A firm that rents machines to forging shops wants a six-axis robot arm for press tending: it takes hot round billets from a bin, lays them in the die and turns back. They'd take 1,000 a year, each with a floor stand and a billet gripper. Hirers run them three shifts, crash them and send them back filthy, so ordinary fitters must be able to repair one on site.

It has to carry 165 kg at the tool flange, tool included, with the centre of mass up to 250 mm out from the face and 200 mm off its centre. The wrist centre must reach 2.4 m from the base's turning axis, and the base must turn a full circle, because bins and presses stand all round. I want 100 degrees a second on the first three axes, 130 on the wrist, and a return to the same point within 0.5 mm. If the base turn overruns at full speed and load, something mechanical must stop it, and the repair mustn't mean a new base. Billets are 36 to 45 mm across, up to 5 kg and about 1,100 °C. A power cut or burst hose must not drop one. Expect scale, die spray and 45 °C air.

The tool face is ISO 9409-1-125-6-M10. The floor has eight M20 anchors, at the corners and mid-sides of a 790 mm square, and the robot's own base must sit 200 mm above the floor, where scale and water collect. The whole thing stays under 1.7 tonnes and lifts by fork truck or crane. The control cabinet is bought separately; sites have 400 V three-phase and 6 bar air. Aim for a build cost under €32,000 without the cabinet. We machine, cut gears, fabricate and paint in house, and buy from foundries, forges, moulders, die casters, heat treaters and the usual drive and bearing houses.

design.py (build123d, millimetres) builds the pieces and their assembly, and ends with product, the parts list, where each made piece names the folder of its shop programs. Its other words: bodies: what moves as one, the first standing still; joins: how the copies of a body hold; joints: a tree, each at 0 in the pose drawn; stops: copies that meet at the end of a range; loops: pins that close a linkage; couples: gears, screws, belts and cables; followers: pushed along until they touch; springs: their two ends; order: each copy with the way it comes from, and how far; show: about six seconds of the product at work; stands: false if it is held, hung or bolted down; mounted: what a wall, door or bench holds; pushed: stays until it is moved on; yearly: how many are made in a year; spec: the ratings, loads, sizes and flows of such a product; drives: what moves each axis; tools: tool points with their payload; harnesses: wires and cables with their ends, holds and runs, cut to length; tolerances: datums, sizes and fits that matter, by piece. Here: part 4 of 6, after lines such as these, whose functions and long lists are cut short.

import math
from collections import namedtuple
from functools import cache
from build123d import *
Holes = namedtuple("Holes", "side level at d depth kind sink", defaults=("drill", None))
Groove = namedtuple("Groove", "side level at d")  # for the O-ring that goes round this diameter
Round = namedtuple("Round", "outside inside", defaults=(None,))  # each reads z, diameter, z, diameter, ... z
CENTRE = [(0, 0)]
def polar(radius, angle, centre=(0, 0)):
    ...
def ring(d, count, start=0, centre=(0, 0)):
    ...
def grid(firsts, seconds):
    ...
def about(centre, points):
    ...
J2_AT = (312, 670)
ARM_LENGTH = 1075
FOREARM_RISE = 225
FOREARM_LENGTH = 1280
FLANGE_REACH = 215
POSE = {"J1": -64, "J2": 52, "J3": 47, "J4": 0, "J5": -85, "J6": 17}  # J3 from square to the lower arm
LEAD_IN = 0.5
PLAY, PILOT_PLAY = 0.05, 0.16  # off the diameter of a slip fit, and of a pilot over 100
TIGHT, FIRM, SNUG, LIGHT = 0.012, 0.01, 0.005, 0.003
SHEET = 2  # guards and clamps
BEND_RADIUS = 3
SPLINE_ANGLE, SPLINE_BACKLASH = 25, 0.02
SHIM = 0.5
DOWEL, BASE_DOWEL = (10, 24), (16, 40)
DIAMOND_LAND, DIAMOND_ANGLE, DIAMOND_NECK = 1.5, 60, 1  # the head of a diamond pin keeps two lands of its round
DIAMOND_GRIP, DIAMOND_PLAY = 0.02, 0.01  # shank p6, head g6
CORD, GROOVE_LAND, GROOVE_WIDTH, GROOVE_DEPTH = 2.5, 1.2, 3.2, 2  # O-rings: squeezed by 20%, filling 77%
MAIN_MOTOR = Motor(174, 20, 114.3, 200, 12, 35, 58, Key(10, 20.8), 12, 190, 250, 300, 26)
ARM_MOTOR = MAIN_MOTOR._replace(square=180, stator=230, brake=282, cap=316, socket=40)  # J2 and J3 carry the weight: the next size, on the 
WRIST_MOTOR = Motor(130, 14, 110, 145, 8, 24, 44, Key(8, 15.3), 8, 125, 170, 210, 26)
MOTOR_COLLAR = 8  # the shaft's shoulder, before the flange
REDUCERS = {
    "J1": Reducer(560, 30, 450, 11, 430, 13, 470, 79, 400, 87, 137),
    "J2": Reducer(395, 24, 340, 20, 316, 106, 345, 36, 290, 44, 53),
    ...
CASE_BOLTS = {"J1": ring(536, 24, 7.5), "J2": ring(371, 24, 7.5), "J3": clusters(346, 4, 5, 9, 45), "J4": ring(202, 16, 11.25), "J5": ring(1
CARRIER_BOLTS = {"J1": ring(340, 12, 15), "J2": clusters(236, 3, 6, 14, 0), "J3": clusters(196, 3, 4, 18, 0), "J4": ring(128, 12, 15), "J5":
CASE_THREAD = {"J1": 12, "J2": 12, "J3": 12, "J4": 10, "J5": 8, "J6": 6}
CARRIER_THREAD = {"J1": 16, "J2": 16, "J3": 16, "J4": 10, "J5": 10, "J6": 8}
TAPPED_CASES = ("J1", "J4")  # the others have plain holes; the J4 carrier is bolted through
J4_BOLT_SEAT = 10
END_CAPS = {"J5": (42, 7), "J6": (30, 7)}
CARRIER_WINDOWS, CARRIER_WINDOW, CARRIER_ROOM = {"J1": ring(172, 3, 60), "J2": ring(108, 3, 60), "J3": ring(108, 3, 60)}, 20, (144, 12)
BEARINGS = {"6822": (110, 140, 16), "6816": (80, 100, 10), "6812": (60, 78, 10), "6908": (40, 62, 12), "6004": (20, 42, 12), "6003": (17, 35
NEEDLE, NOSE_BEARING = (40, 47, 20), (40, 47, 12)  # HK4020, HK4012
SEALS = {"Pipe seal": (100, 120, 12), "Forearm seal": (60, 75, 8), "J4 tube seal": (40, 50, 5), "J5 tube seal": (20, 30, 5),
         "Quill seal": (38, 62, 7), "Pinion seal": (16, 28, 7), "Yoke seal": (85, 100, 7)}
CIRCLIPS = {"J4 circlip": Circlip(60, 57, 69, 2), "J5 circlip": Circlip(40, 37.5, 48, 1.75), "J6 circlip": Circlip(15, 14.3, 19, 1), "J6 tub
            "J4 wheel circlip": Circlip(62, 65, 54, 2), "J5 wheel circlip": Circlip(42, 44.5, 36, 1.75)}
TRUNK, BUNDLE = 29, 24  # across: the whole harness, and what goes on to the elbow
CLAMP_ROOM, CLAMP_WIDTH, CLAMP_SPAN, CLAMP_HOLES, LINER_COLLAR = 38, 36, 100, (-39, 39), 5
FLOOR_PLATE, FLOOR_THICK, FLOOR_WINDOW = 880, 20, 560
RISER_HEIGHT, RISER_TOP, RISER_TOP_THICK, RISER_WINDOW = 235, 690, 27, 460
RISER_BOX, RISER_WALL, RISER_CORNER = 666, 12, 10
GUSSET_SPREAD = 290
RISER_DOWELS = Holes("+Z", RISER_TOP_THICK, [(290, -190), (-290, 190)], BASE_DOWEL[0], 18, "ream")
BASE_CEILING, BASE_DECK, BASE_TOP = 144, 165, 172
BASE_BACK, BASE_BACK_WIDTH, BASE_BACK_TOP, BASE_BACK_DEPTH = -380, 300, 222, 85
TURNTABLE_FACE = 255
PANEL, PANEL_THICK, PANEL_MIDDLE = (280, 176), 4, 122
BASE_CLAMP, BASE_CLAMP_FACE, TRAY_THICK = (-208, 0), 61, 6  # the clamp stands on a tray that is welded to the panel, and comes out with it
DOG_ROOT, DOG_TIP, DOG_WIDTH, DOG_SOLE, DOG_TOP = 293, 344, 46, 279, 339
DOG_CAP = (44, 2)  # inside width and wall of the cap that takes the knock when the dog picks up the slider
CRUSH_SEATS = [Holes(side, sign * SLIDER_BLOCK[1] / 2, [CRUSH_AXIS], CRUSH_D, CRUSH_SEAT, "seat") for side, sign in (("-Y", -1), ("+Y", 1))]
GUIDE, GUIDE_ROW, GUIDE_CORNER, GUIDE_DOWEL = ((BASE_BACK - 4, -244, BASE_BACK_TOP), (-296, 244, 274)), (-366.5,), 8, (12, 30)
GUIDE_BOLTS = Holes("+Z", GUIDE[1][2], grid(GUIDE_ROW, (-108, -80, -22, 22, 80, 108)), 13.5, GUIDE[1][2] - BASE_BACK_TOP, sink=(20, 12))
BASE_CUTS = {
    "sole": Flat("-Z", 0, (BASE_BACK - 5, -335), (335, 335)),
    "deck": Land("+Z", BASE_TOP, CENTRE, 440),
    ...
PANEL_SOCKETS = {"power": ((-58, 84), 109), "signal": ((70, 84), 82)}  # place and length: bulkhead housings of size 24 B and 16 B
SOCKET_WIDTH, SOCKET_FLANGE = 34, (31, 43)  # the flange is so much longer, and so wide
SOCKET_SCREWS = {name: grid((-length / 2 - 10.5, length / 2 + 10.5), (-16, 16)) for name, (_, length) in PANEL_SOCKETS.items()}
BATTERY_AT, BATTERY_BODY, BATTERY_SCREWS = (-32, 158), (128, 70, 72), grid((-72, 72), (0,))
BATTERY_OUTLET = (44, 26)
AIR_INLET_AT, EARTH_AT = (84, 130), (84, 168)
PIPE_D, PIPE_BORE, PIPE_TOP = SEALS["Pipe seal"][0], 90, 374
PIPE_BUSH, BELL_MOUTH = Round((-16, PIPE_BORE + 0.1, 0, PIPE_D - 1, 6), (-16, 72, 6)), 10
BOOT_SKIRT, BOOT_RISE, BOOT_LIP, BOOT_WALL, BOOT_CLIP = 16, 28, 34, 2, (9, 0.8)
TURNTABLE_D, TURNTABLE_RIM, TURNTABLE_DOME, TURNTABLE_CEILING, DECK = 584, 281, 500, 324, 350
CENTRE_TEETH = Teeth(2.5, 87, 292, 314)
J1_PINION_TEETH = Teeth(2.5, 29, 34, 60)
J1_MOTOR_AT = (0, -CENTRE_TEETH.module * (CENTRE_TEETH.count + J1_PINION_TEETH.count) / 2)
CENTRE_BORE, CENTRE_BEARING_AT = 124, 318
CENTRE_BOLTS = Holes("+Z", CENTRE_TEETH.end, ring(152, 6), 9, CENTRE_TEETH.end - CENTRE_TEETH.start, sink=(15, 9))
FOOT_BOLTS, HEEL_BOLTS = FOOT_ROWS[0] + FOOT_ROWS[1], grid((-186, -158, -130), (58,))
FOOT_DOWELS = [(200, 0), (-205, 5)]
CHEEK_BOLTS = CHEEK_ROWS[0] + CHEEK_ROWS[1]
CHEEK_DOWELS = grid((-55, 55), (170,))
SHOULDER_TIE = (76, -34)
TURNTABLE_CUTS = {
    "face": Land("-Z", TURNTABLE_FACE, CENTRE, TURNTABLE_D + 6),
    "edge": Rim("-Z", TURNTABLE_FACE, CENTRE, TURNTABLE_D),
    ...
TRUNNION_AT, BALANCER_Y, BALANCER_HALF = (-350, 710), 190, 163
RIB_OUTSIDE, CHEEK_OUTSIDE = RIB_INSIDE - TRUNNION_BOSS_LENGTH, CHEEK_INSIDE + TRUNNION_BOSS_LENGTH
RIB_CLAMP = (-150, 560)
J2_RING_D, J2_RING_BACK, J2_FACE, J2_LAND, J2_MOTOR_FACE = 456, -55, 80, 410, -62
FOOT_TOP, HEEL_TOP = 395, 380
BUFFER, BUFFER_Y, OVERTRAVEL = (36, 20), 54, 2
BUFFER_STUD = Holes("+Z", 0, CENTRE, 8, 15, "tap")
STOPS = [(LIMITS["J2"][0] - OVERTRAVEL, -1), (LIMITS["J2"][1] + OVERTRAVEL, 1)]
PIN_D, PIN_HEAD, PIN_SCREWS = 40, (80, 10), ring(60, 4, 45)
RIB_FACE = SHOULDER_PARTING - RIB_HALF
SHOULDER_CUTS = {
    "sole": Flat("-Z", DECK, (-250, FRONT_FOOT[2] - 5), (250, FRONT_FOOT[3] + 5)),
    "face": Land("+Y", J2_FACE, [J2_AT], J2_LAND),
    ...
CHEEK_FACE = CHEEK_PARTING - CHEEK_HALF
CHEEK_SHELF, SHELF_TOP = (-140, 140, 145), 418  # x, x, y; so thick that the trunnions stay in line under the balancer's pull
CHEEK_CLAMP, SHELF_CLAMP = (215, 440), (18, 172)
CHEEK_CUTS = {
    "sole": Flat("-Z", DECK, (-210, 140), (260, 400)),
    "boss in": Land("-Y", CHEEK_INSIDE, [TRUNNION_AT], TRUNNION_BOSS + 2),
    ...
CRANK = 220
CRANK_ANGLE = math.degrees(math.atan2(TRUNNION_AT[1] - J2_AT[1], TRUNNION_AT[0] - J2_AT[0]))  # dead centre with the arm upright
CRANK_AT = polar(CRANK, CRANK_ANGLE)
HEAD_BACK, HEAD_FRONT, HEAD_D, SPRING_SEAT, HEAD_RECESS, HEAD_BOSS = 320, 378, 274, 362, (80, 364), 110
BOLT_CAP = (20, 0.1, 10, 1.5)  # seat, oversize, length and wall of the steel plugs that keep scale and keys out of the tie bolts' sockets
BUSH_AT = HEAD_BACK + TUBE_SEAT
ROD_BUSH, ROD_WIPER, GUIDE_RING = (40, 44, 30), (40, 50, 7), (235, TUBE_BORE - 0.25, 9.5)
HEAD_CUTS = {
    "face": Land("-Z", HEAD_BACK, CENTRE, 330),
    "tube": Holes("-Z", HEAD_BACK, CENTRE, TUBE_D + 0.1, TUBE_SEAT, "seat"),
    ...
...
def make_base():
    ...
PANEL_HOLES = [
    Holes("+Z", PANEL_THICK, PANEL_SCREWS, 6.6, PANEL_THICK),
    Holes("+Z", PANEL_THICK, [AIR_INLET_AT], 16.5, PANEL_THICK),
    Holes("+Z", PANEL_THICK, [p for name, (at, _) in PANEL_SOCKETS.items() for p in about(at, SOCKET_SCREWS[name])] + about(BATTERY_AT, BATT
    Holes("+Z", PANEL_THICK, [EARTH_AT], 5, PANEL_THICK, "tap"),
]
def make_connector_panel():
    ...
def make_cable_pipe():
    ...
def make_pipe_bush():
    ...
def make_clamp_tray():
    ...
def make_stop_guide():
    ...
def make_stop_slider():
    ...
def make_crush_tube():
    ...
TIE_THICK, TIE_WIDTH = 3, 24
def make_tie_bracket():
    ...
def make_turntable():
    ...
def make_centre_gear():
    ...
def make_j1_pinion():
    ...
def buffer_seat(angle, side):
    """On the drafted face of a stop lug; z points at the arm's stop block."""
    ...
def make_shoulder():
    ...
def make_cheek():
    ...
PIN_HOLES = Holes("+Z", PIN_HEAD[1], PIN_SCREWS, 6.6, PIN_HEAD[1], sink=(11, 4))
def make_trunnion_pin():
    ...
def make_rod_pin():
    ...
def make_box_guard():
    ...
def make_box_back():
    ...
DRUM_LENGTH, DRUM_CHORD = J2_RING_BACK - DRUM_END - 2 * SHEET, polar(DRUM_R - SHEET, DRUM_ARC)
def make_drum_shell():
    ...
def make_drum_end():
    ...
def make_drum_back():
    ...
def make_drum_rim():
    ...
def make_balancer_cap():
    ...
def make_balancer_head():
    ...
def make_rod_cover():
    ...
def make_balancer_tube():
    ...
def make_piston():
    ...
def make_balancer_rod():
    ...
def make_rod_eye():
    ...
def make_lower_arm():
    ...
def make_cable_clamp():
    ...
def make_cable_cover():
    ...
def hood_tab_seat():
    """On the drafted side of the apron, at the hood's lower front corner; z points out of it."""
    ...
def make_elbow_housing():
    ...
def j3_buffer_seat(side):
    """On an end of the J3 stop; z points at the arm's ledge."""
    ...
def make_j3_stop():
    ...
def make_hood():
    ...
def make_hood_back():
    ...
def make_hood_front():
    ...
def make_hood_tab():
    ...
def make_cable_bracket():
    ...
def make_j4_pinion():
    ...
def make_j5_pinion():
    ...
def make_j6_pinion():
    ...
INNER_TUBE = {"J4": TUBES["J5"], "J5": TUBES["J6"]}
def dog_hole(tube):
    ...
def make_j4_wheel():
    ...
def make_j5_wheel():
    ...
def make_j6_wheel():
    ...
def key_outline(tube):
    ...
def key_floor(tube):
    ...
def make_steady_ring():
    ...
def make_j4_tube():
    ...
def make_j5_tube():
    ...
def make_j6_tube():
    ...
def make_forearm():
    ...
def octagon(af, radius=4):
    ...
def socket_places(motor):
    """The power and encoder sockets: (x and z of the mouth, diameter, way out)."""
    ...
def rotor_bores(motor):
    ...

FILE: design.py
@cache
def motor_encoder(motor):
    x, z, d, _ = socket_places(motor)[1]
    with BuildPart() as encoder:
        prism(octagon(motor.square - 3), "Z", -motor.brake - 6, -motor.brake)
        prism(octagon(motor.square - 26, 10), "Z", -motor.cap, -motor.brake)
        chamfer(encoder.edges().group_by(Axis.Z)[0], 5)
        pin(d, "X", 0, x, (0, z))
        pin(2 * rotor_bores(motor)[0] + 1, "Z", -motor.brake - 13, -motor.brake, mode=CUT)
    return encoder.part


def race(unit, gap):
    """Where case and carrier of a reducer meet: its main bearings lie on this collar."""
    r = min(unit.back / 2 - 6, unit.carrier / 2 - 4)
    return [(r + gap, -unit.back_length), (r + gap, 4 - gap), (unit.carrier / 2 + 2 + gap, 4 - gap), (unit.carrier / 2 + 2 + gap, unit.nose_length - 8 + gap), (unit.carrier / 2 + gap - PILOT_PLAY / 2, unit.nose_length - 8 + gap)]


def reducer_case(joint):
    """The mounting face is z = 0 and the output looks along +z."""
    unit, thread = REDUCERS[joint], CASE_THREAD[joint]
    pilot = (unit.pilot - PILOT_PLAY) / 2
    with BuildPart() as case:
        spun([*race(unit, 0.05), (unit.carrier / 2 + 0.05 - PILOT_PLAY / 2, unit.nose_length), (unit.nose / 2, unit.nose_length), (unit.nose / 2, unit.flange), (unit.d / 2, unit.flange, 1), (unit.d / 2, 0),
              (pilot, 0), (pilot, 1 - unit.pilot_length), (pilot - 1, -unit.pilot_length), (unit.back / 2, -unit.pilot_length), (unit.back / 2, -unit.back_length)])
        machine(Holes("-Z", 0, [(x, -y) for x, y in CASE_BOLTS[joint]], *((thread, 28) if joint in TAPPED_CASES else (thread * 1.125, unit.flange))))
        machine(Groove("-Z", 0, CENTRE, unit.pilot))
    return case.part


def input_collar(joint):
    return REDUCERS[joint].face - 16, REDUCERS[joint].face - 10


def reducer_carrier(joint):
    unit, (low, high) = REDUCERS[joint], input_collar(joint)
    r = (unit.carrier - PILOT_PLAY) / 2
    with BuildPart() as carrier:
        spun([(0, -unit.back_length), *race(unit, 0), (r, unit.face - LEAD_IN), (r - LEAD_IN, unit.face), (0, unit.face)])
        pin(END_CAPS[joint][0] if joint in END_CAPS else unit.bore - 0.9, "Z", high, unit.face, mode=CUT)
        pin(unit.bore - 0.9, "Z", -unit.back_length, high, mode=CUT)
        if joint not in ("J2", "J3"):
            pin(unit.bore + 6, "Z", low - 0.05, high + 0.05, mode=CUT)
        else:
            machine(Holes("+Z", unit.face, CENTRE, *CARRIER_ROOM), Groove("+Z", unit.face, CENTRE, CARRIER_SEAL))
        if joint in CARRIER_WINDOWS:
            machine(Holes("+Z", unit.face, CARRIER_WINDOWS[joint], CARRIER_WINDOW, unit.face + unit.back_length))
        if joint == "J4":
            machine(Holes("-Z", -unit.back_length, CARRIER_BOLTS[joint], 11, unit.face + unit.back_length, sink=(17, J4_BOLT_SEAT)))
        else:
            machine(Holes("+Z", unit.face, CARRIER_BOLTS[joint], CARRIER_THREAD[joint], 2 * CARRIER_THREAD[joint]))
    return carrier.part


J1_GEAR_SEAT = TURNTABLE_FACE - CENTRE_TEETH.start
INPUT_SEAT = 132  # the screw of a main input gear bears here


def make_j1_input():
    (low, high), bearing = input_collar("J1"), TURNTABLE_FACE - CENTRE_BEARING_AT
    top, d = bearing - BEARINGS["6822"][2], REDUCERS["J1"].bore - 1
    with BuildPart() as sleeve:
        turned(Round((top, BEARINGS["6822"][0] + TIGHT, bearing, 119, bearing + 4, CENTRE_BORE - PLAY, J1_GEAR_SEAT, 172, J1_GEAR_SEAT + 18, d, low, d + 6, high), (top, 103, high)))
        machine(Holes("-Z", J1_GEAR_SEAT, CENTRE_BOLTS.at, 8, 18))
    return sleeve.part


def input_gear(joint, motor_face, case_face):
    """Comes with its reducer, and is keyed to the motor's shaft; z = 0 is the motor's flange."""
    end = case_face - motor_face + input_collar(joint)[0]
    with BuildPart() as gear:
        turned(Round((MOTOR_COLLAR, REDUCERS[joint].bore - 2, end), (MOTOR_COLLAR, ARM_MOTOR.shaft, ARM_MOTOR.length + 2, 13.5, INPUT_SEAT, 21, end)))
        keyway(ARM_MOTOR.key, MOTOR_COLLAR, ARM_MOTOR.length + 2)
    return gear.part

def make_j4_input():
    (low, high), d, spline, mouth = input_collar("J4"), REDUCERS["J4"].bore - 1, TUBES["J4"].spline, TUBES["J4"].end - J4_FACE
    spline = spline._replace(start=mouth - spline.end, end=mouth + 1)
    nose = spline.start - SPLINE_NOSE
    with BuildPart() as sleeve:
        turned(Round((nose, spline_diameter(spline, -3), spline.start, tip_diameter(spline) - PLAY, spline.end, d, low, d + 6, high), (nose, 43, high)))
        spur_teeth(spline, SPLINE_ANGLE, SPLINE_BACKLASH)
    return sleeve.part


def wrist_input(joint, face):
    """A keyed stub for the bevel wheel; face: from the bevels' apex to the reducer's mounting face."""
    (low, high), d, (bevel, hub, key) = input_collar(joint), REDUCERS[joint].bore - 1, BEVEL_WHEELS[joint]
    with BuildPart() as shaft:
        turned(Round((bevel.dish - face, hub.inside[1] + 0.03, hub.outside[-1] - face, d, low, d + 6, high)))
        prism(oblong((0, 0.01 - key.width / 2), (key.reach - 0.3, key.width / 2 - 0.01)), "Z", bevel.dish - face + 1, hub.outside[-1] - face - 1)
    return shaft.part


@cache
def bearing_ring(name, outer):
    bore, d, width = BEARINGS[name]
    land = (bore + (0.32 if bore <= 25 else 0.45) * (d - bore)) / 2 + 0.02 * outer
    rim, sign = (d / 2, 1) if outer else (bore / 2, -1)
    balls = [(land - deep * (d - bore) / 22, width / 2 + side * (width / 8 - 0.02 * outer)) for deep, side in ((0, -1), (1, -1), (1, 1), (0, 1))]
    with BuildPart() as part:
        spun([(rim, 0.3), (rim - sign * 0.3, 0), (land, 0), *balls, (land, width), (rim - sign * 0.3, width), (rim, width - 0.3)])
    return part.part


@cache
def sleeve(bore, d, length):
    with BuildPart() as part:
        Cylinder(d / 2, length, align=LOW)
        Cylinder(bore / 2, length, align=LOW, mode=CUT)
    return part.part


@cache
def circlip(name):
    d, floor, rim, thick = CIRCLIPS[name]
    with BuildPart() as clip:
        add(sleeve(min(floor, rim), max(floor, rim), thick))
        prism(oblong((0, -d / 10), (d, d / 10)), "Z", 0, thick, CUT)
    return clip.part


@cache
def lip_seal(bore, d, width):
    """Its lip looks toward -z."""
    section = [(1, 0), (1, 1), (0.25, 1), (0.25, 0.7), (0, 0.3), (0.28, 0.05), (0.42, 0.12), (0.38, 0.7), (0.72, 0.7), (0.72, 0)]
    with BuildPart() as seal:
        spun([((bore + out * (d - bore)) / 2, along * width) for out, along in section])
    return seal.part


def cup_plug(d, height):
    with BuildPart() as cup:
        spun([(0, height - 1), (d / 2 - 1, height - 1), (d / 2 - 1, 0), (d / 2, 0), (d / 2, height, 1), (0, height)])
    return cup.part


@cache
def clamp_liner(bore):
    """Lies in a clamp like the bundle, along y, and stands out at both ends with a collar and a bell mouth."""
    half, end, r = CLAMP_ROOM / 2, CLAMP_WIDTH / 2 + LINER_COLLAR, bore / 2
    with BuildPart() as liner:
        for more, start, stop in ((0, -end, end), (SHEET, -end, LINER_COLLAR - end), (SHEET, end - LINER_COLLAR, end)):
            side, top, corner = half + more, CLAMP_ROOM + more, BEND_RADIUS + more
            prism(outline([(-side, 0), (side, 0), (side, top, corner), (-side, top, corner)]), "Y", start, stop)
        spun([(0, -end), (r + 3, -end), (r, 8 - end, 12), (r, end - 8, 12), (r + 3, end), (0, end)], "Y", (0, half), CUT)
    return liner.part


def ring_bore(pilot):
    return round(pilot) + 3


@cache
def o_ring(pilot):
    with BuildPart() as seal:
        Torus((ring_bore(pilot) + CORD) / 2, CORD / 2)
    return seal.part


SCREW_HEADS = {4: (7, 3), 5: (8.5, 4), 6: (10, 5), 8: (13, 6), 10: (16, 8), 12: (18, 10), 16: (24, 14), 20: (30, 17)}


@cache
def cap_screw(d, length):
    head, key = SCREW_HEADS[d]
    with BuildPart() as screw:
        spun([(0, -length), (d / 2 - 0.6, -length), (d / 2, 0.6 - length), (d / 2, 0), (head / 2, 0), (head / 2, 0.9 * d), (head / 2 - 0.09 * d, d), (0, d)])
        prism(hexagon(key), "Z", 0.45 * d, d, CUT)
    return screw.part


@cache
def headless_screw(d, length, socket):
    with BuildPart() as screw:
        Cylinder(d / 2, length, align=HIGH)
        prism(hexagon(d / 2), "Z", -socket, 0, CUT)
    return screw.part


@cache
def dog_point_screw():
    """M6 x 12; its tip is the origin."""
    with BuildPart() as screw:
        spun([(0, 0), (2, 0), (2, 3), (2.4, 3), (3, 3.6), (3, 12), (0, 12)])
        prism(hexagon(3), "Z", 9, 12, CUT)
    return screw.part


def make_dog_cap():
    width, wall = DOG_CAP
    with BuildPart() as cap:
        prism(oblong((-width / 2 - wall, DOG_SOLE - wall), (width / 2 + wall, DOG_TOP + wall), 3), "X", DOG_ROOT + 3, DOG_TIP + wall)
        fillet(cap.faces().sort_by(Axis.X)[-1].edges(), wall)
        prism(oblong((-width / 2, DOG_SOLE), (width / 2, DOG_TOP), 1), "X", DOG_ROOT, DOG_TIP, CUT)
    return cap.part


def make_bolt_cap():
    d, oversize, length, wall = BOLT_CAP
    with BuildPart() as cap:
        turned(Round((-length, d + oversize, 0)))
        machine(Holes("-Z", -length, CENTRE, d - 2 * wall, length - wall, "seat"))
    return cap.part


def make_pipe_boot():
    """Slit down one side, and squeezed on the pipe by its clip. The pipe's end is z = 0, and the harness turns in its lip."""
    r, grip, lip, eave = PIPE_D / 2, PIPE_D / 2 - 0.2, BOOT_LIP / 2, PIPE_BUSH.outside[-1] + 1
    with BuildPart() as boot:
        spun([(grip, -BOOT_SKIRT), (r + BOOT_WALL, -BOOT_SKIRT), (r + BOOT_WALL, eave + BOOT_WALL / 2, 3), (lip, BOOT_RISE + BOOT_WALL), (lip, BOOT_RISE), (grip, eave)])
    return boot.part


def parallel_key(tube):
    with BuildPart() as key:
        prism(key_outline(tube), "X", key_floor(tube), key_floor(tube) + tube.key[1])
    return key.part


@cache
def dowel(d, length):
    with BuildPart() as part:
        Cylinder(d / 2, length, align=LOW)
        chamfer(part.edges().filter_by(GeomType.CIRCLE), d / 10)
    return part.part


@cache
def diamond_pin(d, length):
    """The upper half is relieved along x, and locates along y only."""
    tip = math.sqrt(d ** 2 - DIAMOND_LAND ** 2) / 2 + DIAMOND_LAND / 2 / math.tan(math.radians(DIAMOND_ANGLE / 2))
    waist = tip * math.tan(math.radians(DIAMOND_ANGLE / 2))
    head = outline([(waist, 0), (0, tip), (-waist, 0), (0, -tip)]) & disc(d - DIAMOND_PLAY)
    with BuildPart() as part:
        add(dowel(d + DIAMOND_GRIP, length))
        prism(disc(2 * d) - head, "Z", length / 2, length, CUT)
        groove(d - DIAMOND_NECK, length / 2 - DIAMOND_NECK, DIAMOND_NECK)
    return part.part


@cache
def hex_nut(d, af, thick):
    with BuildPart() as nut:
        prism(hexagon(af), "Z", 0, thick)
        pin(d, "Z", 0, thick, mode=CUT)
    return nut.part


def make_earth_nut():
    with BuildPart() as nut:
        add(hex_nut(5, 8, 4.7))
        spun([(2.5, 4.7), (3.75, 4.7), (3.2, 6.2), (2.5, 6.2)])
    return nut.part


@cache
def grease_nipple():
    with BuildPart() as nipple:
        spun([(0, 3), (1.25, 3), (1.25, -5.5), (4.4, -5.5), (5, -4.9), (5, 0), (3, 3), (2.45, 4.4), (2.45, 5.8), (3.25, 6.8), (3.25, 7.9), (1.6, 10.5), (0, 10.5)])
        prism(Rot(0, 0, 30) * hexagon(11) - disc(2.5), "Z", 0, 3)
    return nipple.part


@cache
def panel_socket(name):
    """The panel's outer face is z = 0."""
    a, b = PANEL_SOCKETS[name][1], SOCKET_WIDTH
    c, d = a + SOCKET_FLANGE[0], SOCKET_FLANGE[1]
    with BuildPart() as socket:
        prism(oblong((-a / 2, -b / 2), (a / 2, b / 2), 4), "Z", -8, 0)
        prism(oblong((10 - c / 2, -d / 2), (c / 2 - 10, d / 2), 4), "Z", 0, 29)
        prism(oblong((-c / 2, -d / 2), (c / 2, d / 2), 4), "Z", 0, 4)
        prism(oblong((-a / 2, -b / 2), (a / 2, b / 2), 2), "Z", 16, 29, CUT)
        machine(Holes("+Z", 4, SOCKET_SCREWS[name], 4.5, 4), Holes("+Z", 16, grid([a * (k - 4.5) / 12 for k in range(10)], (-9, -3, 3, 9)), 3, 6))
    return socket.part


def make_battery_box():
    (a, b, h), (c, d) = BATTERY_BODY, BATTERY_OUTLET
    with BuildPart() as box:
        prism(oblong((-a / 2, -b / 2), (a / 2, b / 2), 8), "Z", 0, h)
        chamfer(box.edges().group_by(Axis.Z)[-1], 3)
        prism(oblong((-a / 2 - 15, -12), (a / 2 + 15, 12), 5), "Z", 0, 4)
        prism(oblong((-c / 2, -d / 2), (c / 2, d / 2), 2), "Z", -8, 0)
        machine(Holes("+Z", 4, BATTERY_SCREWS, 4.5, 4))
    return box.part


def make_air_inlet():
    with BuildPart() as union:
        pin(16, "Z", -20, 22)
        prism(hexagon(22), "Z", 0, 7)
        pin(4, "Z", -20, 22, mode=CUT)
    return union.part


@cache
def buffer():
    with BuildPart() as pad:
        Cylinder(BUFFER[0] / 2, BUFFER[1], align=LOW)
        fillet(pad.edges().group_by(Axis.Z)[-1], 4)
        Cylinder(BUFFER_STUD.d / 2, BUFFER_STUD.depth - 3, align=HIGH)
    return pad.part


@cache
def hose_strap():
    """A band round the forearm, with a loop for two hoses on +x."""
    with BuildPart() as strap:
        with BuildSketch():
            Circle(FOREARM_R + STRAP[1])
            with Locations((HOSE_RADIUS, 0)):
                Circle(HOSE_BORE / 2 + STRAP[1] - 0.1)
            Circle(FOREARM_R, mode=CUT)
            with Locations((HOSE_RADIUS, 0)):
                Circle(HOSE_BORE / 2, mode=CUT)
        extrude(amount=STRAP[0] / 2, both=True)
    return strap.part


VALVE_PORTS, VALVE_INLET, VALVE_SOCKET, FITTING = (-9, 9), (44, -11, 24), (42, 11, 24), 14


def make_valve():
    a, b, h = VALVE_BODY
    with BuildPart() as valve:
        prism(oblong((-a / 2, -b / 2), (a / 2, b / 2), 3), "Z", 0, h)
        machine(Holes("+Z", h, VALVE_SCREWS, 5.5, h, sink=(10, 9)))
        for x in VALVE_PORTS:
            pin(13, "Z", h, h + FITTING, (0, x))
            pin(4, "Z", h - 4, h + FITTING, (0, x), CUT)
        for (x, y, z), d in ((VALVE_INLET, 15), (VALVE_SOCKET, 8)):
            pin(d, "X", a / 2, x, (y, z))
            pin(5, "X", a / 2, x, (y, z), CUT)
    return valve.part


def rail_section(play=0):
    half, waist, top = RAIL_WIDTH / 2 + play, RAIL_WAIST / 2 + play, RAIL_HEIGHT + play
    side = [(half, 0), (half, 7), (waist, 10), (waist, 14), (half, 17), (half, top - 2), (half - 2, top)]
    return outline(about((JAW_LINE, BEAM_AT), side + [(-y, z) for y, z in side[::-1]]))


def make_rail():
    with BuildPart() as rail:
        prism(rail_section(), "X", *RAIL_SPAN)
        machine(Holes("-Z", BEAM_AT, CYLINDER_PLATE_CUTS["rail"].at, 6, 12))
    return rail.part


def make_carriage():
    length, width, _ = CARRIAGE
    with BuildPart() as carriage:
        prism(oblong((JAW_LINE - width / 2, BEAM_AT + CARRIAGE_GAP), (JAW_LINE + width / 2, SLIDE_TOP), 1), "X", CARRIAGE_AT - length / 2, CARRIAGE_AT + length / 2)
        prism(rail_section(0.03), "X", *RAIL_SPAN, CUT)
        machine(Holes("+Z", SLIDE_TOP, SLIDE_CUTS["carriage"].at, 6, 8))
    return carriage.part


CYLINDER_CAP, CYLINDER_PISTON, CHECK_VALVE = 14, 16, 16
CYLINDER_PORTS, PORT_FACE = [(x, CYLINDER_AXIS[1]) for x in (CYLINDER_FRONT + 8.2, CYLINDER_BACK - 8.2)], JAW_LINE - CYLINDER_SQUARE / 2 - CHECK_VALVE - FITTING


def make_cylinder_body():
    half = CYLINDER_SQUARE / 2
    with BuildPart() as body:
        prism(oblong(*about(CYLINDER_AXIS, [(-half, -half), (half, half)]), 5), "X", CYLINDER_FRONT, CYLINDER_BACK)
        pin(CYLINDER_ROD[0] + 0.1, "X", CYLINDER_FRONT, CYLINDER_FRONT + CYLINDER_CAP, CYLINDER_AXIS, CUT)
        pin(32, "X", CYLINDER_FRONT + CYLINDER_CAP, CYLINDER_BACK - CYLINDER_CAP, CYLINDER_AXIS, CUT)
        prism(oblong((CYLINDER_FRONT, CYLINDER_AXIS[1] - 11), (CYLINDER_BACK, CYLINDER_AXIS[1] + 11), 2), "Y", PORT_FACE + FITTING, JAW_LINE - half)
        for at in CYLINDER_PORTS:
            pin(13, "Y", PORT_FACE, PORT_FACE + FITTING, at)
        machine(Holes("+X", CYLINDER_BACK, POST_CUTS["cylinder"].at, 6, 12), Holes("-Y", PORT_FACE, CYLINDER_PORTS, 4, FITTING + 4))
    return body.part


def make_cylinder_rod():
    with BuildPart() as rod:
        pin(CYLINDER_ROD[0], "X", SLIDE_BACK, CYLINDER_BACK - CYLINDER_CAP, CYLINDER_AXIS)
        pin(31.9, "X", CYLINDER_BACK - CYLINDER_CAP - CYLINDER_PISTON, CYLINDER_BACK - CYLINDER_CAP, CYLINDER_AXIS)
        machine(Holes("-X", SLIDE_BACK, [CYLINDER_AXIS], 8, 14))
    return rod.part


# ================================================================ places
def lift(z):
    return Pos(0, 0, z)


def twist(angle):
    return Rot(0, 0, angle)


def in_mesh(toward, driver, follower, turned_by=0):
    """The angle of a gear that lies `toward` from its mate, so that a gap meets a tooth."""
    return toward + 180 + 180 / follower.count + (toward - turned_by) * driver.count / follower.count


BASE = lift(RISER_HEIGHT)
SHOULDER = BASE * twist(POSE["J1"])
ARM = SHOULDER * Pos(point("Y", 0, J2_AT)) * Rot(0, POSE["J2"], 0)
ELBOW = ARM * lift(ARM_LENGTH) * Rot(0, -POSE["J3"], 0)
FOREARM = ELBOW * facing("+X", 0, FOREARM_AXIS)
WRIST = ELBOW * Pos(FOREARM_LENGTH, 0, FOREARM_RISE) * Rot(POSE["J4"], 0, 0)
YOKE = WRIST * Rot(0, -POSE["J5"], 0)
TOOL = YOKE * facing("+X", FLANGE_REACH) * twist(POSE["J6"])


def rod_line(j2):
    return Vector(polar(CRANK, CRANK_ANGLE - j2, J2_AT)) - Vector(TRUNNION_AT)


def rod_tilt(j2):
    return math.degrees(math.atan2(rod_line(j2).Y, rod_line(j2).X))


ROD_OUT = rod_line(POSE["J2"]).length
BALANCER = SHOULDER * Pos(point("Y", BALANCER_Y, TRUNNION_AT)) * Rot(0, 90 - rod_tilt(POSE["J2"]), 0)
ROD_END = BALANCER * lift(ROD_OUT)
SPRING_FITTED = {name: round(SPRING_SEAT - ROD_OUT - foot, 2) for name, foot in SPRING_FOOT.items()}
PANEL_AT = BASE * facing("+X", BASE_BACK - PANEL_THICK)
PANEL_FACE = BASE_BACK - PANEL_THICK

MOTORS = {  # kind, body, place, angle of the rotor
    "J1": (MAIN_MOTOR, "shoulder", SHOULDER * facing("-Z", DECK, J1_MOTOR_AT) * twist(180), 180 - in_mesh(-90, CENTRE_TEETH, J1_PINION_TEETH)),
    "J2": (ARM_MOTOR, "shoulder", SHOULDER * facing("+Y", J2_MOTOR_FACE, J2_AT) * twist(180), 0),
    "J3": (ARM_MOTOR, "elbow", ELBOW * facing("+Y", J3_MOTOR_FACE) * twist(180), 0),
    **{j: (WRIST_MOTOR, "elbow", ELBOW * facing("+X", CASE_BACK, MOTOR_AT[j]) * twist(a), in_mesh(MOTOR_ANGLE[j], WHEEL_TEETH[j], PINION_TEETH[j]) - a) for j, a in (("J4", -90), ("J5", 180), ("J6", 180))},
}
STATOR = {j: place for j, (_, _, place, _) in MOTORS.items()}
ROTOR = {j: place * twist(angle) for j, (_, _, place, angle) in MOTORS.items()}
MAIN_AXES, ARM_AXES, WRIST_AXES = ("J1", "J2", "J3"), ("J2", "J3"), ("J4", "J5", "J6")
CASE = {"J1": SHOULDER * facing("-Z", TURNTABLE_FACE), "J2": SHOULDER * facing("+Y", J2_FACE, J2_AT), "J3": ELBOW * facing("+Y", J3_FACE),
        "J4": FOREARM * lift(J4_FACE), "J5": WRIST * facing("+Y", J5_FACE), "J6": YOKE * facing("+X", J6_FACE)}
CARRIER = {"J1": BASE * facing("-Z", TURNTABLE_FACE), "J2": ARM * facing("+Y", J2_FACE), "J3": ARM * facing("+Y", J3_FACE, (0, ARM_LENGTH)),
           "J4": WRIST * facing("+X", J4_FACE - FOREARM_LENGTH), "J5": YOKE * facing("+Y", J5_FACE), "J6": TOOL * lift(J6_FACE - FLANGE_REACH)}
REDUCER_BODIES = {"J1": ("shoulder", "base"), "J2": ("shoulder", "arm"), "J3": ("elbow", "arm"), "J4": ("elbow", "wrist"), "J5": ("wrist", "yoke"), "J6": ("yoke", "tool")}
NECK = WRIST * facing("-X", 0)
CARTRIDGES = [WRIST * facing("-Y", 0), YOKE * facing("-Y", 0, (CROSS_CENTRES, 0))]
HALF_PITCH = 180 / SMALL_BEVEL.count
CROSS_ANGLES = [HALF_PITCH, in_mesh(POSE["J5"], CROSS_TEETH, CROSS_TEETH, HALF_PITCH) - POSE["J5"]]
CROSS = [place * twist(angle) for place, angle in zip(CARTRIDGES, CROSS_ANGLES)]
J5_WHEEL = WRIST * facing("+Y", 0) * twist(180 / LARGE_BEVEL.count)
J6_WHEEL = YOKE * facing("+X", CROSS_CENTRES) * twist(HALF_PITCH - CROSS_ANGLES[1])
COVER = YOKE * facing("-Y", GEAR_CASE_OUT - GASKET)
DRUM = SHOULDER * facing("-Y", J2_RING_BACK, J2_AT)
TRUNNIONS = [SHOULDER * facing("-Y", RIB_OUTSIDE, TRUNNION_AT), SHOULDER * facing("+Y", CHEEK_OUTSIDE, TRUNNION_AT)]
Clamp = namedtuple("Clamp", "place body liner")
CLAMPS = {
    "base": Clamp(BASE * facing("+Z", BASE_CLAMP_FACE, BASE_CLAMP) * twist(90), "base", "Trunk liner-1"),
    "rib": Clamp(SHOULDER * facing("-Y", RIB_FACE, RIB_CLAMP), "shoulder", "Trunk liner-2"),
    "shelf": Clamp(SHOULDER * facing("+Z", SHELF_TOP, SHELF_CLAMP), "shoulder", "Bundle liner-1"),
    "cheek": Clamp(SHOULDER * facing("-Y", CHEEK_FACE, CHEEK_CLAMP) * twist(90), "shoulder", "Bundle liner-2"),
    "lower": Clamp(ARM * facing("+Y", ARM_PAD, (ARM_CABLE_X, ARM_CLAMPS[0])), "arm", "Bundle liner-3"),
    "upper": Clamp(ARM * facing("+Y", ARM_PAD, (ARM_CABLE_X, ARM_CLAMPS[1])), "arm", "Bundle liner-4"),
    "bracket": Clamp(ELBOW * facing("-Z", BRACKET_TOP - BRACKET_THICK, BRACKET_CLAMP), "elbow", "Bundle liner-5"),
    "case": Clamp(ELBOW * facing("+Y", CASE_SIDE, CASE_CLAMP) * twist(90), "elbow", "Bundle liner-6"),
}
TIES = [SHOULDER * facing("+Z", DECK, SHOULDER_TIE) * twist(90), ELBOW * facing("-Y", ELBOW_END, polar(*ELBOW_TIE)) * twist(ELBOW_TIE[1] + 180)]
PIPE_ENDS = [BASE * facing("-Z", BASE_CEILING), BASE * facing("+Z", PIPE_TOP)]
J3_STOP = CASE["J3"] * twist(-J3_STOP_MIDDLE)
BUFFERS = [SHOULDER * buffer_seat(*stop) for stop in STOPS] + [J3_STOP * j3_buffer_seat(side) for side in (-1, 1)]
VALVE = ELBOW * facing("+X", APRON_FRONT, VALVE_AT)
FINGERS = [TOOL * Location(Plane((x, JAW_LINE, FINGER_TOP), x_dir=(0, 0, 1), z_dir=(side, 0, 0))) for x, side in ((JAW_BLOCK[1][0], 1), (SLIDE_FACE, -1))]

BALL_BEARINGS = {  # place, body of the outer ring, the seat that it is pressed into, body of the inner ring, its shaft
    "6822": [(SHOULDER * lift(CENTRE_BEARING_AT), "shoulder", None, "J1 input", "J1 reducer input-1")],
    "6816": [(CARTRIDGES[0] * lift(-GEAR_FLOOR - BEARINGS["6816"][2]), "yoke", None, "wrist", "Wrist body-1")],
    "6812": [(FOREARM * lift(ROOT_END), "elbow", "Forearm-1", "J4 shaft", "J4 tube-1")],
    "6908": [(FOREARM * lift(TUBES["J5"].bearing_at), "J4 shaft", "J4 wheel-1", "J5 shaft", "J5 tube-1"),
             *[(NECK * lift(z), "wrist", "Quill-1", "J5 bevel", "J5 bevel pinion-1") for z in QUILL.inside[0:5:4]]],
    "6004": [(FOREARM * lift(TUBES["J6"].bearing_at), "J5 shaft", "J5 wheel-1", "J6 shaft", "J6 tube-1"),
             *[(CARTRIDGES[k] * lift(z), body, f"Cartridge-{k + 1}", f"cross shaft {k + 1}", f"Cross shaft-{k + 1}") for k, body in enumerate(("wrist", "yoke")) for z in CARTRIDGE.inside[0:5:4]]],
    "6003": [(NECK * lift(J6_PINION.outside[2] + SHIM), "J5 bevel", "J5 bevel pinion-1", "J6 bevel", "J6 bevel pinion-1")],
    "6802": [(NECK * lift(J5_PINION.inside[-3]), "J5 bevel", "J5 bevel pinion-1", "J6 bevel", "J6 bevel pinion-1")],
}
LIP_SEALS = {  # place, body, seat; each lip looks toward its grease
    "Pipe seal": [(SHOULDER * lift(DECK - SEALS["Pipe seal"][2]), "shoulder", "Turntable-1")],
    "Forearm seal": [(FOREARM * facing(side, seat.level) * lift(seat.depth - SEALS["Forearm seal"][2]), "elbow", "Forearm-1")
                     for side, seat in (("+Z", FOREARM_CUTS["root seal"]), ("-Z", FOREARM_CUTS["tip seal"]))],
    **{TUBES[j].seal: [(FOREARM * lift(TUBES[j].start), f"{j} shaft", f"{j} tube-1")] for j in INNER_TUBE},
    "Quill seal": [(NECK * lift(QUILL.inside[6] - SEALS["Quill seal"][2]), "wrist", "Quill-1")],
    "Pinion seal": [(NECK * lift(J5_PINION.inside[4] - SEALS["Pinion seal"][2]), "J5 bevel", "J5 bevel pinion-1")],
    "Yoke seal": [(YOKE * facing("+Y", YOKE_SEAL_AT), "yoke", "Yoke-1")],
}

Screws = namedtuple("Screws", "d length body places")


def over(frame, holes, grip=0):
    """Places for the heads of screws that go into these holes through so much work."""
    return [frame * mouth * lift(grip) for mouth in mouths(holes)]


def sunk(frame, holes):
    """Places for the heads of screws that go through these holes."""
    return over(frame, holes, -holes.sink[1] if holes.sink else 0)


def motor_screws(*joints):
    return [STATOR[j] * facing("-Z", -MOTORS[j][0].flange, at) for j in joints for at in ring(MOTORS[j][0].circle, 4, 45)]


def clamp_screws(*names):
    return [CLAMPS[name].place * Pos(x, 0, SHEET) for name in names for x in CLAMP_HOLES]


PIN_GRIP = PIN_HEAD[1] - PIN_HOLES.sink[1]
WASHERS = {20: (21, 37, 3), 12: (13.5, 44, 4), 10: (10.5, 20, 2), 8: (9, 28, 3), 6: (6.4, 25, 1.5), 5: (5.3, 10, 0.6)}

WASHER_UNDER = {"Base washer": "Base bolt", "Root washer": "Root bolt", "J4 case washer": "J4 case bolt"}  # 300 HV
EARTH_LUG = 1
GREASE = [("shoulder", over(SHOULDER, TURNTABLE_CUTS["grease"])), ("shoulder", over(SHOULDER, SHOULDER_CUTS["grease"])), ("elbow", over(ELBOW, ELBOW_CUTS["grease"])),
          ("elbow", over(ELBOW, CASE_CUTS["grease"])), ("yoke", over(COVER, WRIST_COVER_CUTS["grease"])), ("elbow", over(FOREARM, FOREARM_CUTS["grease"]))]  # a nipple, then the outlets
# The wrist's grease goes on through the open bearings of the two cartridges to the J5 and J6 gears, which have outlets of their own.
OUTLETS = [("elbow", over(ELBOW, ELBOW_CUTS["grease"])[1]),  # this one only lets the air out of the J3 drum at its first filling
           *[("arm", *over(ARM, ARM_CUTS[f"{j} grease"])) for j in HUBS], *[(body, at) for body, places in GREASE[3:] for at in places[1:]],
           ("wrist", *over(WRIST, WRIST_CUTS["grease"])), ("yoke", *over(YOKE, YOKE_CUTS["grease"])), ("wrist", *over(WRIST, WRIST_CUTS["J4 grease"])),
           ("shoulder", over(SHOULDER, SHOULDER_CUTS["grease"])[1])]  # shuts the lower port of the J2 housing
# Screws are of class 12.9. They, the set screws, the cross nuts and both ends of the balancer's rod go in with thread locker.
# Root and J4 case bolts get 48 N m only (25 kN, against 7 kN at the peak of J3): their washers then press 115 MPa on the aluminium.
SCREWS = {
    "Base bolt": Screws(20, 55, "base", [at * lift(WASHERS[20][2]) for at in sunk(BASE, BASE_CUTS["anchors"])]),
    "Guide bolt": Screws(12, 60, "base", sunk(BASE, GUIDE_BOLTS)),
    "J1 carrier bolt": Screws(16, 45, "base", sunk(BASE, BASE_CUTS["carrier"])),
    "Base clamp screw": Screws(6, 10, "base", clamp_screws("base")),
    "Panel screw": Screws(6, 12, "base", over(BASE, BASE_CUTS["panel"], PANEL_THICK)),
    "Earth stud": Screws(5, 16, "base", [BASE * facing("-X", PANEL_FACE, EARTH_AT)]),
    "Socket screw": Screws(4, 8, "base", [BASE * facing("-X", PANEL_FACE - 4, at) for at in PANEL_HOLES[2].at]),
    "Centre gear screw": Screws(8, 25, "J1 input", sunk(SHOULDER, CENTRE_BOLTS)),
    "J1 case bolt": Screws(12, 35, "shoulder", sunk(SHOULDER, TURNTABLE_CUTS["rim"])),
    "Shoulder tie screw": Screws(6, 12, "shoulder", over(SHOULDER, TURNTABLE_CUTS["tie"], TIE_THICK)),
    "Elbow tie screw": Screws(6, 12, "elbow", over(ELBOW, ELBOW_CUTS["tie"], TIE_THICK)),
    "Foot bolt": Screws(20, 75, "shoulder", [SHOULDER * facing("+Z", FOOT_TOP, at) for at in FOOT_BOLTS]),
    "Heel bolt": Screws(16, 50, "shoulder", [SHOULDER * facing("+Z", HEEL_TOP, at) for at in HEEL_BOLTS]),
    "Cheek bolt": Screws(16, 90, "shoulder", [SHOULDER * facing("+Z", SHELF_TOP, at) for at in CHEEK_BOLTS]),
    "J1 motor screw": Screws(12, 35, "shoulder", motor_screws("J1")),
    "J2 motor screw": Screws(12, 35, "shoulder", motor_screws("J2")),
    "J3 motor screw": Screws(12, 40, "elbow", motor_screws("J3")),
    "Wrist motor screw": Screws(8, 25, "elbow", motor_screws(*WRIST_AXES)),
    "J1 shaft screw": Screws(12, 30, "J1 rotor", [ROTOR["J1"] * lift(J1_PINION_TEETH.end + WASHERS[12][2])]),
    **{f"{j} shaft screw": Screws(12, 100, f"{j} rotor", [ROTOR[j] * lift(INPUT_SEAT)]) for j in ("J2", "J3")},
    **{f"{j} shaft screw": Screws(8, length, f"{j} rotor", [ROTOR[j] * lift(PINION_TEETH[j].end + WASHERS[8][2])]) for j, length in zip(WRIST_AXES, (80, 45, 25))},
    "J2 case bolt": Screws(12, 45, "shoulder", over(SHOULDER, SHOULDER_CUTS["case"], REDUCERS["J2"].flange)),
    "J2 carrier bolt": Screws(16, 50, "arm", sunk(ARM, ARM_CUTS["J2"])),
    "J3 carrier bolt": Screws(16, 50, "arm", sunk(ARM, ARM_CUTS["J3"])),
    "J3 case bolt": Screws(12, 50, "elbow", over(ELBOW, ELBOW_CUTS["case"], REDUCERS["J3"].flange)),
    "Trunnion screw": Screws(6, 16, "shoulder", over(SHOULDER, SHOULDER_CUTS["pin screws"], PIN_GRIP) + over(SHOULDER, CHEEK_CUTS["pin screws"], PIN_GRIP)),
    "Rod pin screw": Screws(6, 16, "arm", over(ARM, ARM_CUTS["pin screws"], PIN_GRIP)),
    "Tie bolt": Screws(12, 300, "balancer", sunk(BALANCER, HEAD_CUTS["rods"])),
    "Rod cover screw": Screws(5, 10, "balancer", over(BALANCER, HEAD_CUTS["cover"], SHEET)),
    "Box guard screw": Screws(6, 12, "shoulder", over(SHOULDER, SHOULDER_CUTS["box"], SHEET)),
    "Drum screw": Screws(6, 12, "shoulder", over(SHOULDER, SHOULDER_CUTS["drum"], SHEET)),
    "Shoulder clamp screw": Screws(6, 12, "shoulder", clamp_screws("rib", "shelf")),
    "Cheek clamp screw": Screws(6, 12, "shoulder", clamp_screws("cheek")),
    "Arm clamp screw": Screws(6, 12, "arm", over(ARM, ARM_CUTS["cable"], SHEET)),
    "Elbow clamp screw": Screws(6, 8, "elbow", clamp_screws("bracket")),
    "Case clamp screw": Screws(6, 12, "elbow", clamp_screws("case")),
    "Bracket screw": Screws(6, 16, "elbow", over(ELBOW, CASE_CUTS["bracket"], BRACKET_THICK)[:len(BRACKET_SCREWS)]),
    "J3 stop bolt": Screws(16, 55, "elbow", sunk(J3_STOP, J3_STOP_BOLTS)),
    "Valve screw": Screws(5, 35, "elbow", over(ELBOW, CASE_CUTS["valve"], VALVE_BODY[2] - 9)),
    "Hood screw": Screws(6, 12, "elbow", over(ELBOW, CASE_CUTS["hood top"], SHEET) + over(ELBOW, CASE_CUTS["hood front"], SHEET) + over(ELBOW * hood_tab_seat(), HOOD_TAB_THREAD, SHEET)),
    "Root bolt": Screws(10, 45, "elbow", over(ELBOW, CASE_CUTS["root"], ROOT_FRONT - CASE_FRONT + WASHERS[10][2])),
    "Retainer screw": Screws(6, 12, "elbow", over(FOREARM, FOREARM_CUTS["retainer"], WASHERS[6][2])),
    "J4 case bolt": Screws(10, 45, "elbow", [FOREARM * facing("-Z", TIP_BACK - WASHERS[10][2], at) for at in CASE_BOLTS["J4"]]),
    "J4 carrier bolt": Screws(10, 80, "wrist", over(WRIST, WRIST_CUTS["carrier"], REDUCERS["J4"].face + REDUCERS["J4"].back_length - J4_BOLT_SEAT)),
    "Quill screw": Screws(5, 16, "wrist", sunk(NECK, QUILL_SCREWS)),
    "J5 case bolt": Screws(8, 30, "wrist", over(WRIST, WRIST_CUTS["case"], REDUCERS["J5"].flange)),
    "J5 carrier bolt": Screws(10, 30, "yoke", sunk(YOKE, PLATE_CUTS["carrier"])),
    "Yoke bolt": Screws(12, 40, "yoke", sunk(YOKE, PLATE_CUTS["yoke"])),
    "Wrist cartridge screw": Screws(5, 16, "wrist", sunk(CARTRIDGES[0], CARTRIDGE_SCREWS)),
    "Yoke cartridge screw": Screws(5, 16, "yoke", sunk(CARTRIDGES[1], CARTRIDGE_SCREWS)),
    "Cover screw": Screws(5, 16, "yoke", sunk(COVER, WRIST_COVER_CUTS["screws"])),
    "J6 case bolt": Screws(6, 25, "yoke", over(YOKE, YOKE_CUTS["case"], REDUCERS["J6"].flange)),
    "J6 carrier bolt": Screws(8, 20, "tool", sunk(TOOL, FLANGE_CUTS["carrier"])),
    "Tool bolt": Screws(10, 30, "tool", sunk(TOOL, ADAPTER_CUTS["flange"])),
    "Beam bolt": Screws(12, 35, "tool", over(TOOL, ADAPTER_CUTS["beam"], BEAM_THICK)),
    "Plate bolt": Screws(10, 35, "tool", sunk(TOOL, CYLINDER_PLATE_CUTS["beam"]) + over(TOOL, JAW_BLOCK_CUTS["beam"], BEAM_THICK)),
    "Post screw": Screws(8, 30, "tool", sunk(TOOL, CYLINDER_PLATE_CUTS["post"])),
    "Rail screw": Screws(6, 30, "tool", sunk(TOOL, CYLINDER_PLATE_CUTS["rail"])),
    "Cylinder screw": Screws(6, 30, "tool", sunk(TOOL, POST_CUTS["cylinder"])),
    "Shield screw": Screws(5, 10, "tool", over(TOOL, POST_CUTS["shield"], SHEET)),
    "Carriage screw": Screws(6, 20, "jaw", [TOOL * facing("+Z", SLIDE_TOP + SLIDE_THICK, at) for at in SLIDE_CUTS["carriage"].at]),
    "Slide screw": Screws(8, 20, "jaw", sunk(TOOL, SLIDE_CUTS["rod"])),
    "Fixed finger screw": Screws(8, 20, "tool", sunk(FINGERS[0], FINGER_HOLES)),
    "Moving finger screw": Screws(8, 20, "jaw", sunk(FINGERS[1], FINGER_HOLES)),
}
# Shoulder and cheek each stand on a round dowel and a diamond pin, the gripper on its spigot and a diamond pin. The pin's relief points at the round fit,
# and takes up the error in their distance
DECK_PAIRS = (FOOT_DOWELS, CHEEK_DOWELS)
DIAMOND_SEATS = [*[(SHOULDER, TURNTABLE_CUTS["dowels"], pair, "shoulder", "Turntable-1") for pair in DECK_PAIRS],
                 (TOOL, FLANGE_CUTS["dowels"], (*CENTRE, TOOL_DOWELS[0]), "tool", "Tool flange-1")]
DIAMOND_PINS = [(frame * Location(Plane((*at, holes.level - holes.depth), x_dir=Vector(mate) - Vector(at), z_dir=(0, 0, 1))), body, seat)
                for frame, holes, (mate, at), body, seat in DIAMOND_SEATS]
DOWEL_SEATS = [(SHOULDER, TURNTABLE_CUTS["dowels"]._replace(at=[at for at, _ in DECK_PAIRS]), "shoulder", "Turntable-1"),
               (ELBOW, CASE_CUTS["dowel"], "elbow", "Elbow housing-1"), (YOKE, YOKE_CUTS["dowels"], "yoke", "Yoke-1")]
DOWELS = [(at, body, seat) for frame, holes, body, seat in DOWEL_SEATS for at in over(frame, holes, -holes.depth)]
SET_SCREWS = [over(FOREARM, hole, -hole.depth)[0] for hole in (dog_hole(TUBES[j]) for j in INNER_TUBE)]


def screws(name):
    return [place * cap_screw(*SCREWS[name][:2]) for place in SCREWS[name].places]


def washers(name):
    bolts = SCREWS[WASHER_UNDER[name]]
    return [place * lift(-WASHERS[bolts.d][2]) * sleeve(*WASHERS[bolts.d]) for place in bolts.places]


def seals(name):
    return [place * lip_seal(*SEALS[name]) for place, *_ in LIP_SEALS[name]]


def end_cap(joint):
    d, width = END_CAPS[joint]
    return CARRIER[joint] * lift(REDUCERS[joint].face - LEAD_IN - width) * cup_plug(d, width)


def liners(name, bore):
    return [clamp.place * clamp_liner(bore) for clamp in CLAMPS.values() if clamp.liner.startswith(name)]


def rings(name, outer):
    return [place * bearing_ring(name, outer) for place, *_ in BALL_BEARINGS[name]]


def spring(name):
    outside, wire, *_ = SPRINGS[name]
    return sleeve(outside - 2 * wire, outside, SPRING_FITTED[name])


def make_outer_spring():
    return spring("Outer spring")


def make_middle_spring():
    return spring("Middle spring")


def make_inner_spring():
    return spring("Inner spring")


if __name__ == "__main__":
    wall, gusset, tie_bracket, trunnion_pin = make_riser_wall(), make_gusset(), make_tie_bracket(), make_trunnion_pin()
    sides = [twist(90 * k) for k in range(4)]
    assembly = Compound(children=[
        Location() * make_floor_plate(),  # Floor plate-1
        *[side * facing("-Y", RISER_WALL - RISER_BOX / 2, (0, FLOOR_THICK)) * wall for side in sides],  # Riser wall
        *[side * facing("-Y", y + RISER_WALL / 2, (RISER_BOX / 2, FLOOR_THICK)) * gusset for side in sides for y in (-GUSSET_SPREAD, GUSSET_SPREAD)],  # Gusset
        lift(RISER_HEIGHT - RISER_TOP_THICK) * make_riser_top(),  # Riser top-1
        *[place * dowel(*BASE_DOWEL) for place in over(BASE * lift(-RISER_TOP_THICK), RISER_DOWELS, -RISER_DOWELS.depth)],  # Base dowel
        BASE * make_base(),  # Base-1
        BASE * make_stop_guide(),  # Stop guide-1
        *[place * dowel(*GUIDE_DOWEL) for place in over(BASE, BASE_CUTS["guide dowels"], -GUIDE_DOWEL[1] / 2)],  # Guide dowel
        BASE * make_stop_slider(),  # Stop slider-1
        *[over(BASE, seat)[0] * make_crush_tube() for seat in CRUSH_SEATS],  # Crush tube
        BASE * make_cable_pipe(),  # Cable pipe-1
        *[place * make_pipe_bush() for place in PIPE_ENDS],  # Pipe bush
        PIPE_ENDS[1] * make_pipe_boot(),  # Pipe boot-1
        PIPE_ENDS[1] * lift(3 - BOOT_SKIRT) * sleeve(PIPE_D + 2 * BOOT_WALL - 0.2, PIPE_D + 2 * (BOOT_WALL + BOOT_CLIP[1]), BOOT_CLIP[0]),  # Boot clip-1
        PANEL_AT * make_connector_panel(),  # Connector panel-1
        BASE * lift(BASE_CLAMP_FACE - TRAY_THICK) * make_clamp_tray(),  # Clamp tray-1
        BASE * facing("-X", PANEL_FACE, PANEL_SOCKETS["power"][0]) * panel_socket("power"),  # Power socket-1
        BASE * facing("-X", PANEL_FACE, PANEL_SOCKETS["signal"][0]) * panel_socket("signal"),  # Signal socket-1
        BASE * facing("-X", PANEL_FACE, BATTERY_AT) * make_battery_box(),  # Battery box-1
        BASE * facing("-X", PANEL_FACE, AIR_INLET_AT) * make_air_inlet(),  # Air inlet-1
        BASE * facing("+X", BASE_BACK, AIR_INLET_AT) * hex_nut(16, 24, 8),  # Air inlet nut-1
        BASE * facing("+X", BASE_BACK, EARTH_AT) * sleeve(*WASHERS[5]),  # Earth washer-1
        BASE * facing("+X", BASE_BACK + WASHERS[5][2] + EARTH_LUG, EARTH_AT) * make_earth_nut(),  # Earth nut-1
        *[place * tie_bracket for place in TIES],  # Tie bracket
        SHOULDER * make_turntable(),  # Turntable-1
        SHOULDER * make_dog_cap(),  # Dog cap-1
        SHOULDER * make_centre_gear(),  # Centre gear-1
        ROTOR["J1"] * make_j1_pinion(),  # J1 pinion-1
        ROTOR["J1"] * lift(J1_PINION_TEETH.end) * sleeve(*WASHERS[12]),  # J1 pinion washer-1
        SHOULDER * make_shoulder(),  # Shoulder-1
        SHOULDER * make_cheek(),  # Cheek-1
        *[place * buffer() for place in BUFFERS],  # Buffer
        *[place * trunnion_pin for place in TRUNNIONS],  # Trunnion pin
        SHOULDER * make_box_guard(),  # Box guard-1
        SHOULDER * make_box_back(),  # Box back-1
        DRUM * make_drum_rim(),  # Drum rim-1
        DRUM * lift(SHEET) * make_drum_shell(),  # Drum shell-1
        DRUM * lift(SHEET + DRUM_LENGTH) * make_drum_end(),  # Drum end-1
        DRUM * lift(SHEET) * facing("+X", DRUM_CHORD[0] - SHEET) * make_drum_back(),  # Drum back-1
        BALANCER * make_balancer_cap(),  # Balancer cap-1
        BALANCER * make_balancer_tube(),  # Balancer tube-1
        BALANCER * make_balancer_head(),  # Balancer head-1
        BALANCER * lift(BUSH_AT) * sleeve(*ROD_BUSH),  # Rod bush-1
        BALANCER * facing("-Z", HEAD_RECESS[1]) * lip_seal(*ROD_WIPER),  # Rod wiper-1
        BALANCER * lift(HEAD_FRONT) * make_rod_cover(),  # Rod cover-1
        *[place * make_bolt_cap() for place in over(BALANCER, HEAD_CUTS["rods"])],  # Bolt cap
        ROD_END * make_piston(),  # Piston-1
        ROD_END * lift(RING_GROOVE[1]) * sleeve(*GUIDE_RING),  # Guide ring-1
        ROD_END * make_balancer_rod(),  # Balancer rod-1
        ROD_END * make_rod_eye(),  # Rod eye-1
        ROD_END * lift(SPRING_FOOT["Outer spring"]) * make_outer_spring(),  # Outer spring-1
        ROD_END * lift(SPRING_FOOT["Middle spring"]) * make_middle_spring(),  # Middle spring-1
        ROD_END * lift(SPRING_FOOT["Inner spring"]) * make_inner_spring(),  # Inner spring-1
        *[BALANCER * facing(side, 0) * lift(BALANCER_HALF - NEEDLE[2]) * sleeve(*NEEDLE) for side in ("-Y", "+Y")],  # Needle bearing
        *[ROD_END * facing(side, 0) * lift(EYE_WIDTH / 2 - NEEDLE[2]) * sleeve(*NEEDLE) for side in ("-Y", "+Y")],  # Needle bearing
        ARM * make_lower_arm(),  # Lower arm-1
        ARM * facing("+Y", FORK[1], CRANK_AT) * make_rod_pin(),  # Rod pin-1
        ARM * facing("+Y", ARM_PAD, (ARM_CABLE_X, 0)) * twist(180) * make_cable_cover(),  # Cable cover-1
        *[clamp.place * make_cable_clamp() for clamp in CLAMPS.values()],  # Cable clamp
        *liners("Trunk liner", TRUNK),  # Trunk liner
        *liners("Bundle liner", BUNDLE),  # Bundle liner
        ELBOW * make_elbow_housing(),  # Elbow housing-1
        J3_STOP * make_j3_stop(),  # J3 stop-1
        ELBOW * facing("+X", NOSE_SEAT, MOTOR_AT["J4"]) * sleeve(*NOSE_BEARING),  # Nose bearing-1
        ELBOW * make_cable_bracket(),  # Cable bracket-1
        ELBOW * make_hood(),  # Hood-1
        ELBOW * facing("+X", HOOD_BACK) * make_hood_back(),  # Hood back-1
        ELBOW * facing("+X", HOOD_FRONT - SHEET) * make_hood_front(),  # Hood front-1
        ELBOW * hood_tab_seat() * make_hood_tab(),  # Hood tab-1
        VALVE * make_valve(),  # Valve-1
        ROTOR["J4"] * make_j4_pinion(),  # J4 pinion-1
        ROTOR["J5"] * make_j5_pinion(),  # J5 pinion-1
        ROTOR["J6"] * make_j6_pinion(),  # J6 pinion-1
        *[ROTOR[j] * lift(PINION_TEETH[j].end) * sleeve(*WASHERS[8]) for j in WRIST_AXES],  # Wrist pinion washer
        FOREARM * make_forearm(),  # Forearm-1
        *[place * sleeve(*WASHERS[6]) for place in over(FOREARM, FOREARM_CUTS["retainer"])],  # Retainer washer
        *[FOREARM * lift(z) * twist(STRAP_ANGLE) * hose_strap() for z in STRAPS],  # Hose strap
        FOREARM * make_j4_wheel(),  # J4 wheel-1

        FOREARM * make_j5_wheel(),  # J5 wheel-1
        FOREARM * make_j6_wheel(),  # J6 wheel-1
        FOREARM * make_j4_tube(),  # J4 tube-1
        FOREARM * make_j5_tube(),  # J5 tube-1
        FOREARM * make_j6_tube(),  # J6 tube-1
        FOREARM * make_steady_ring(),  # Steady ring-1
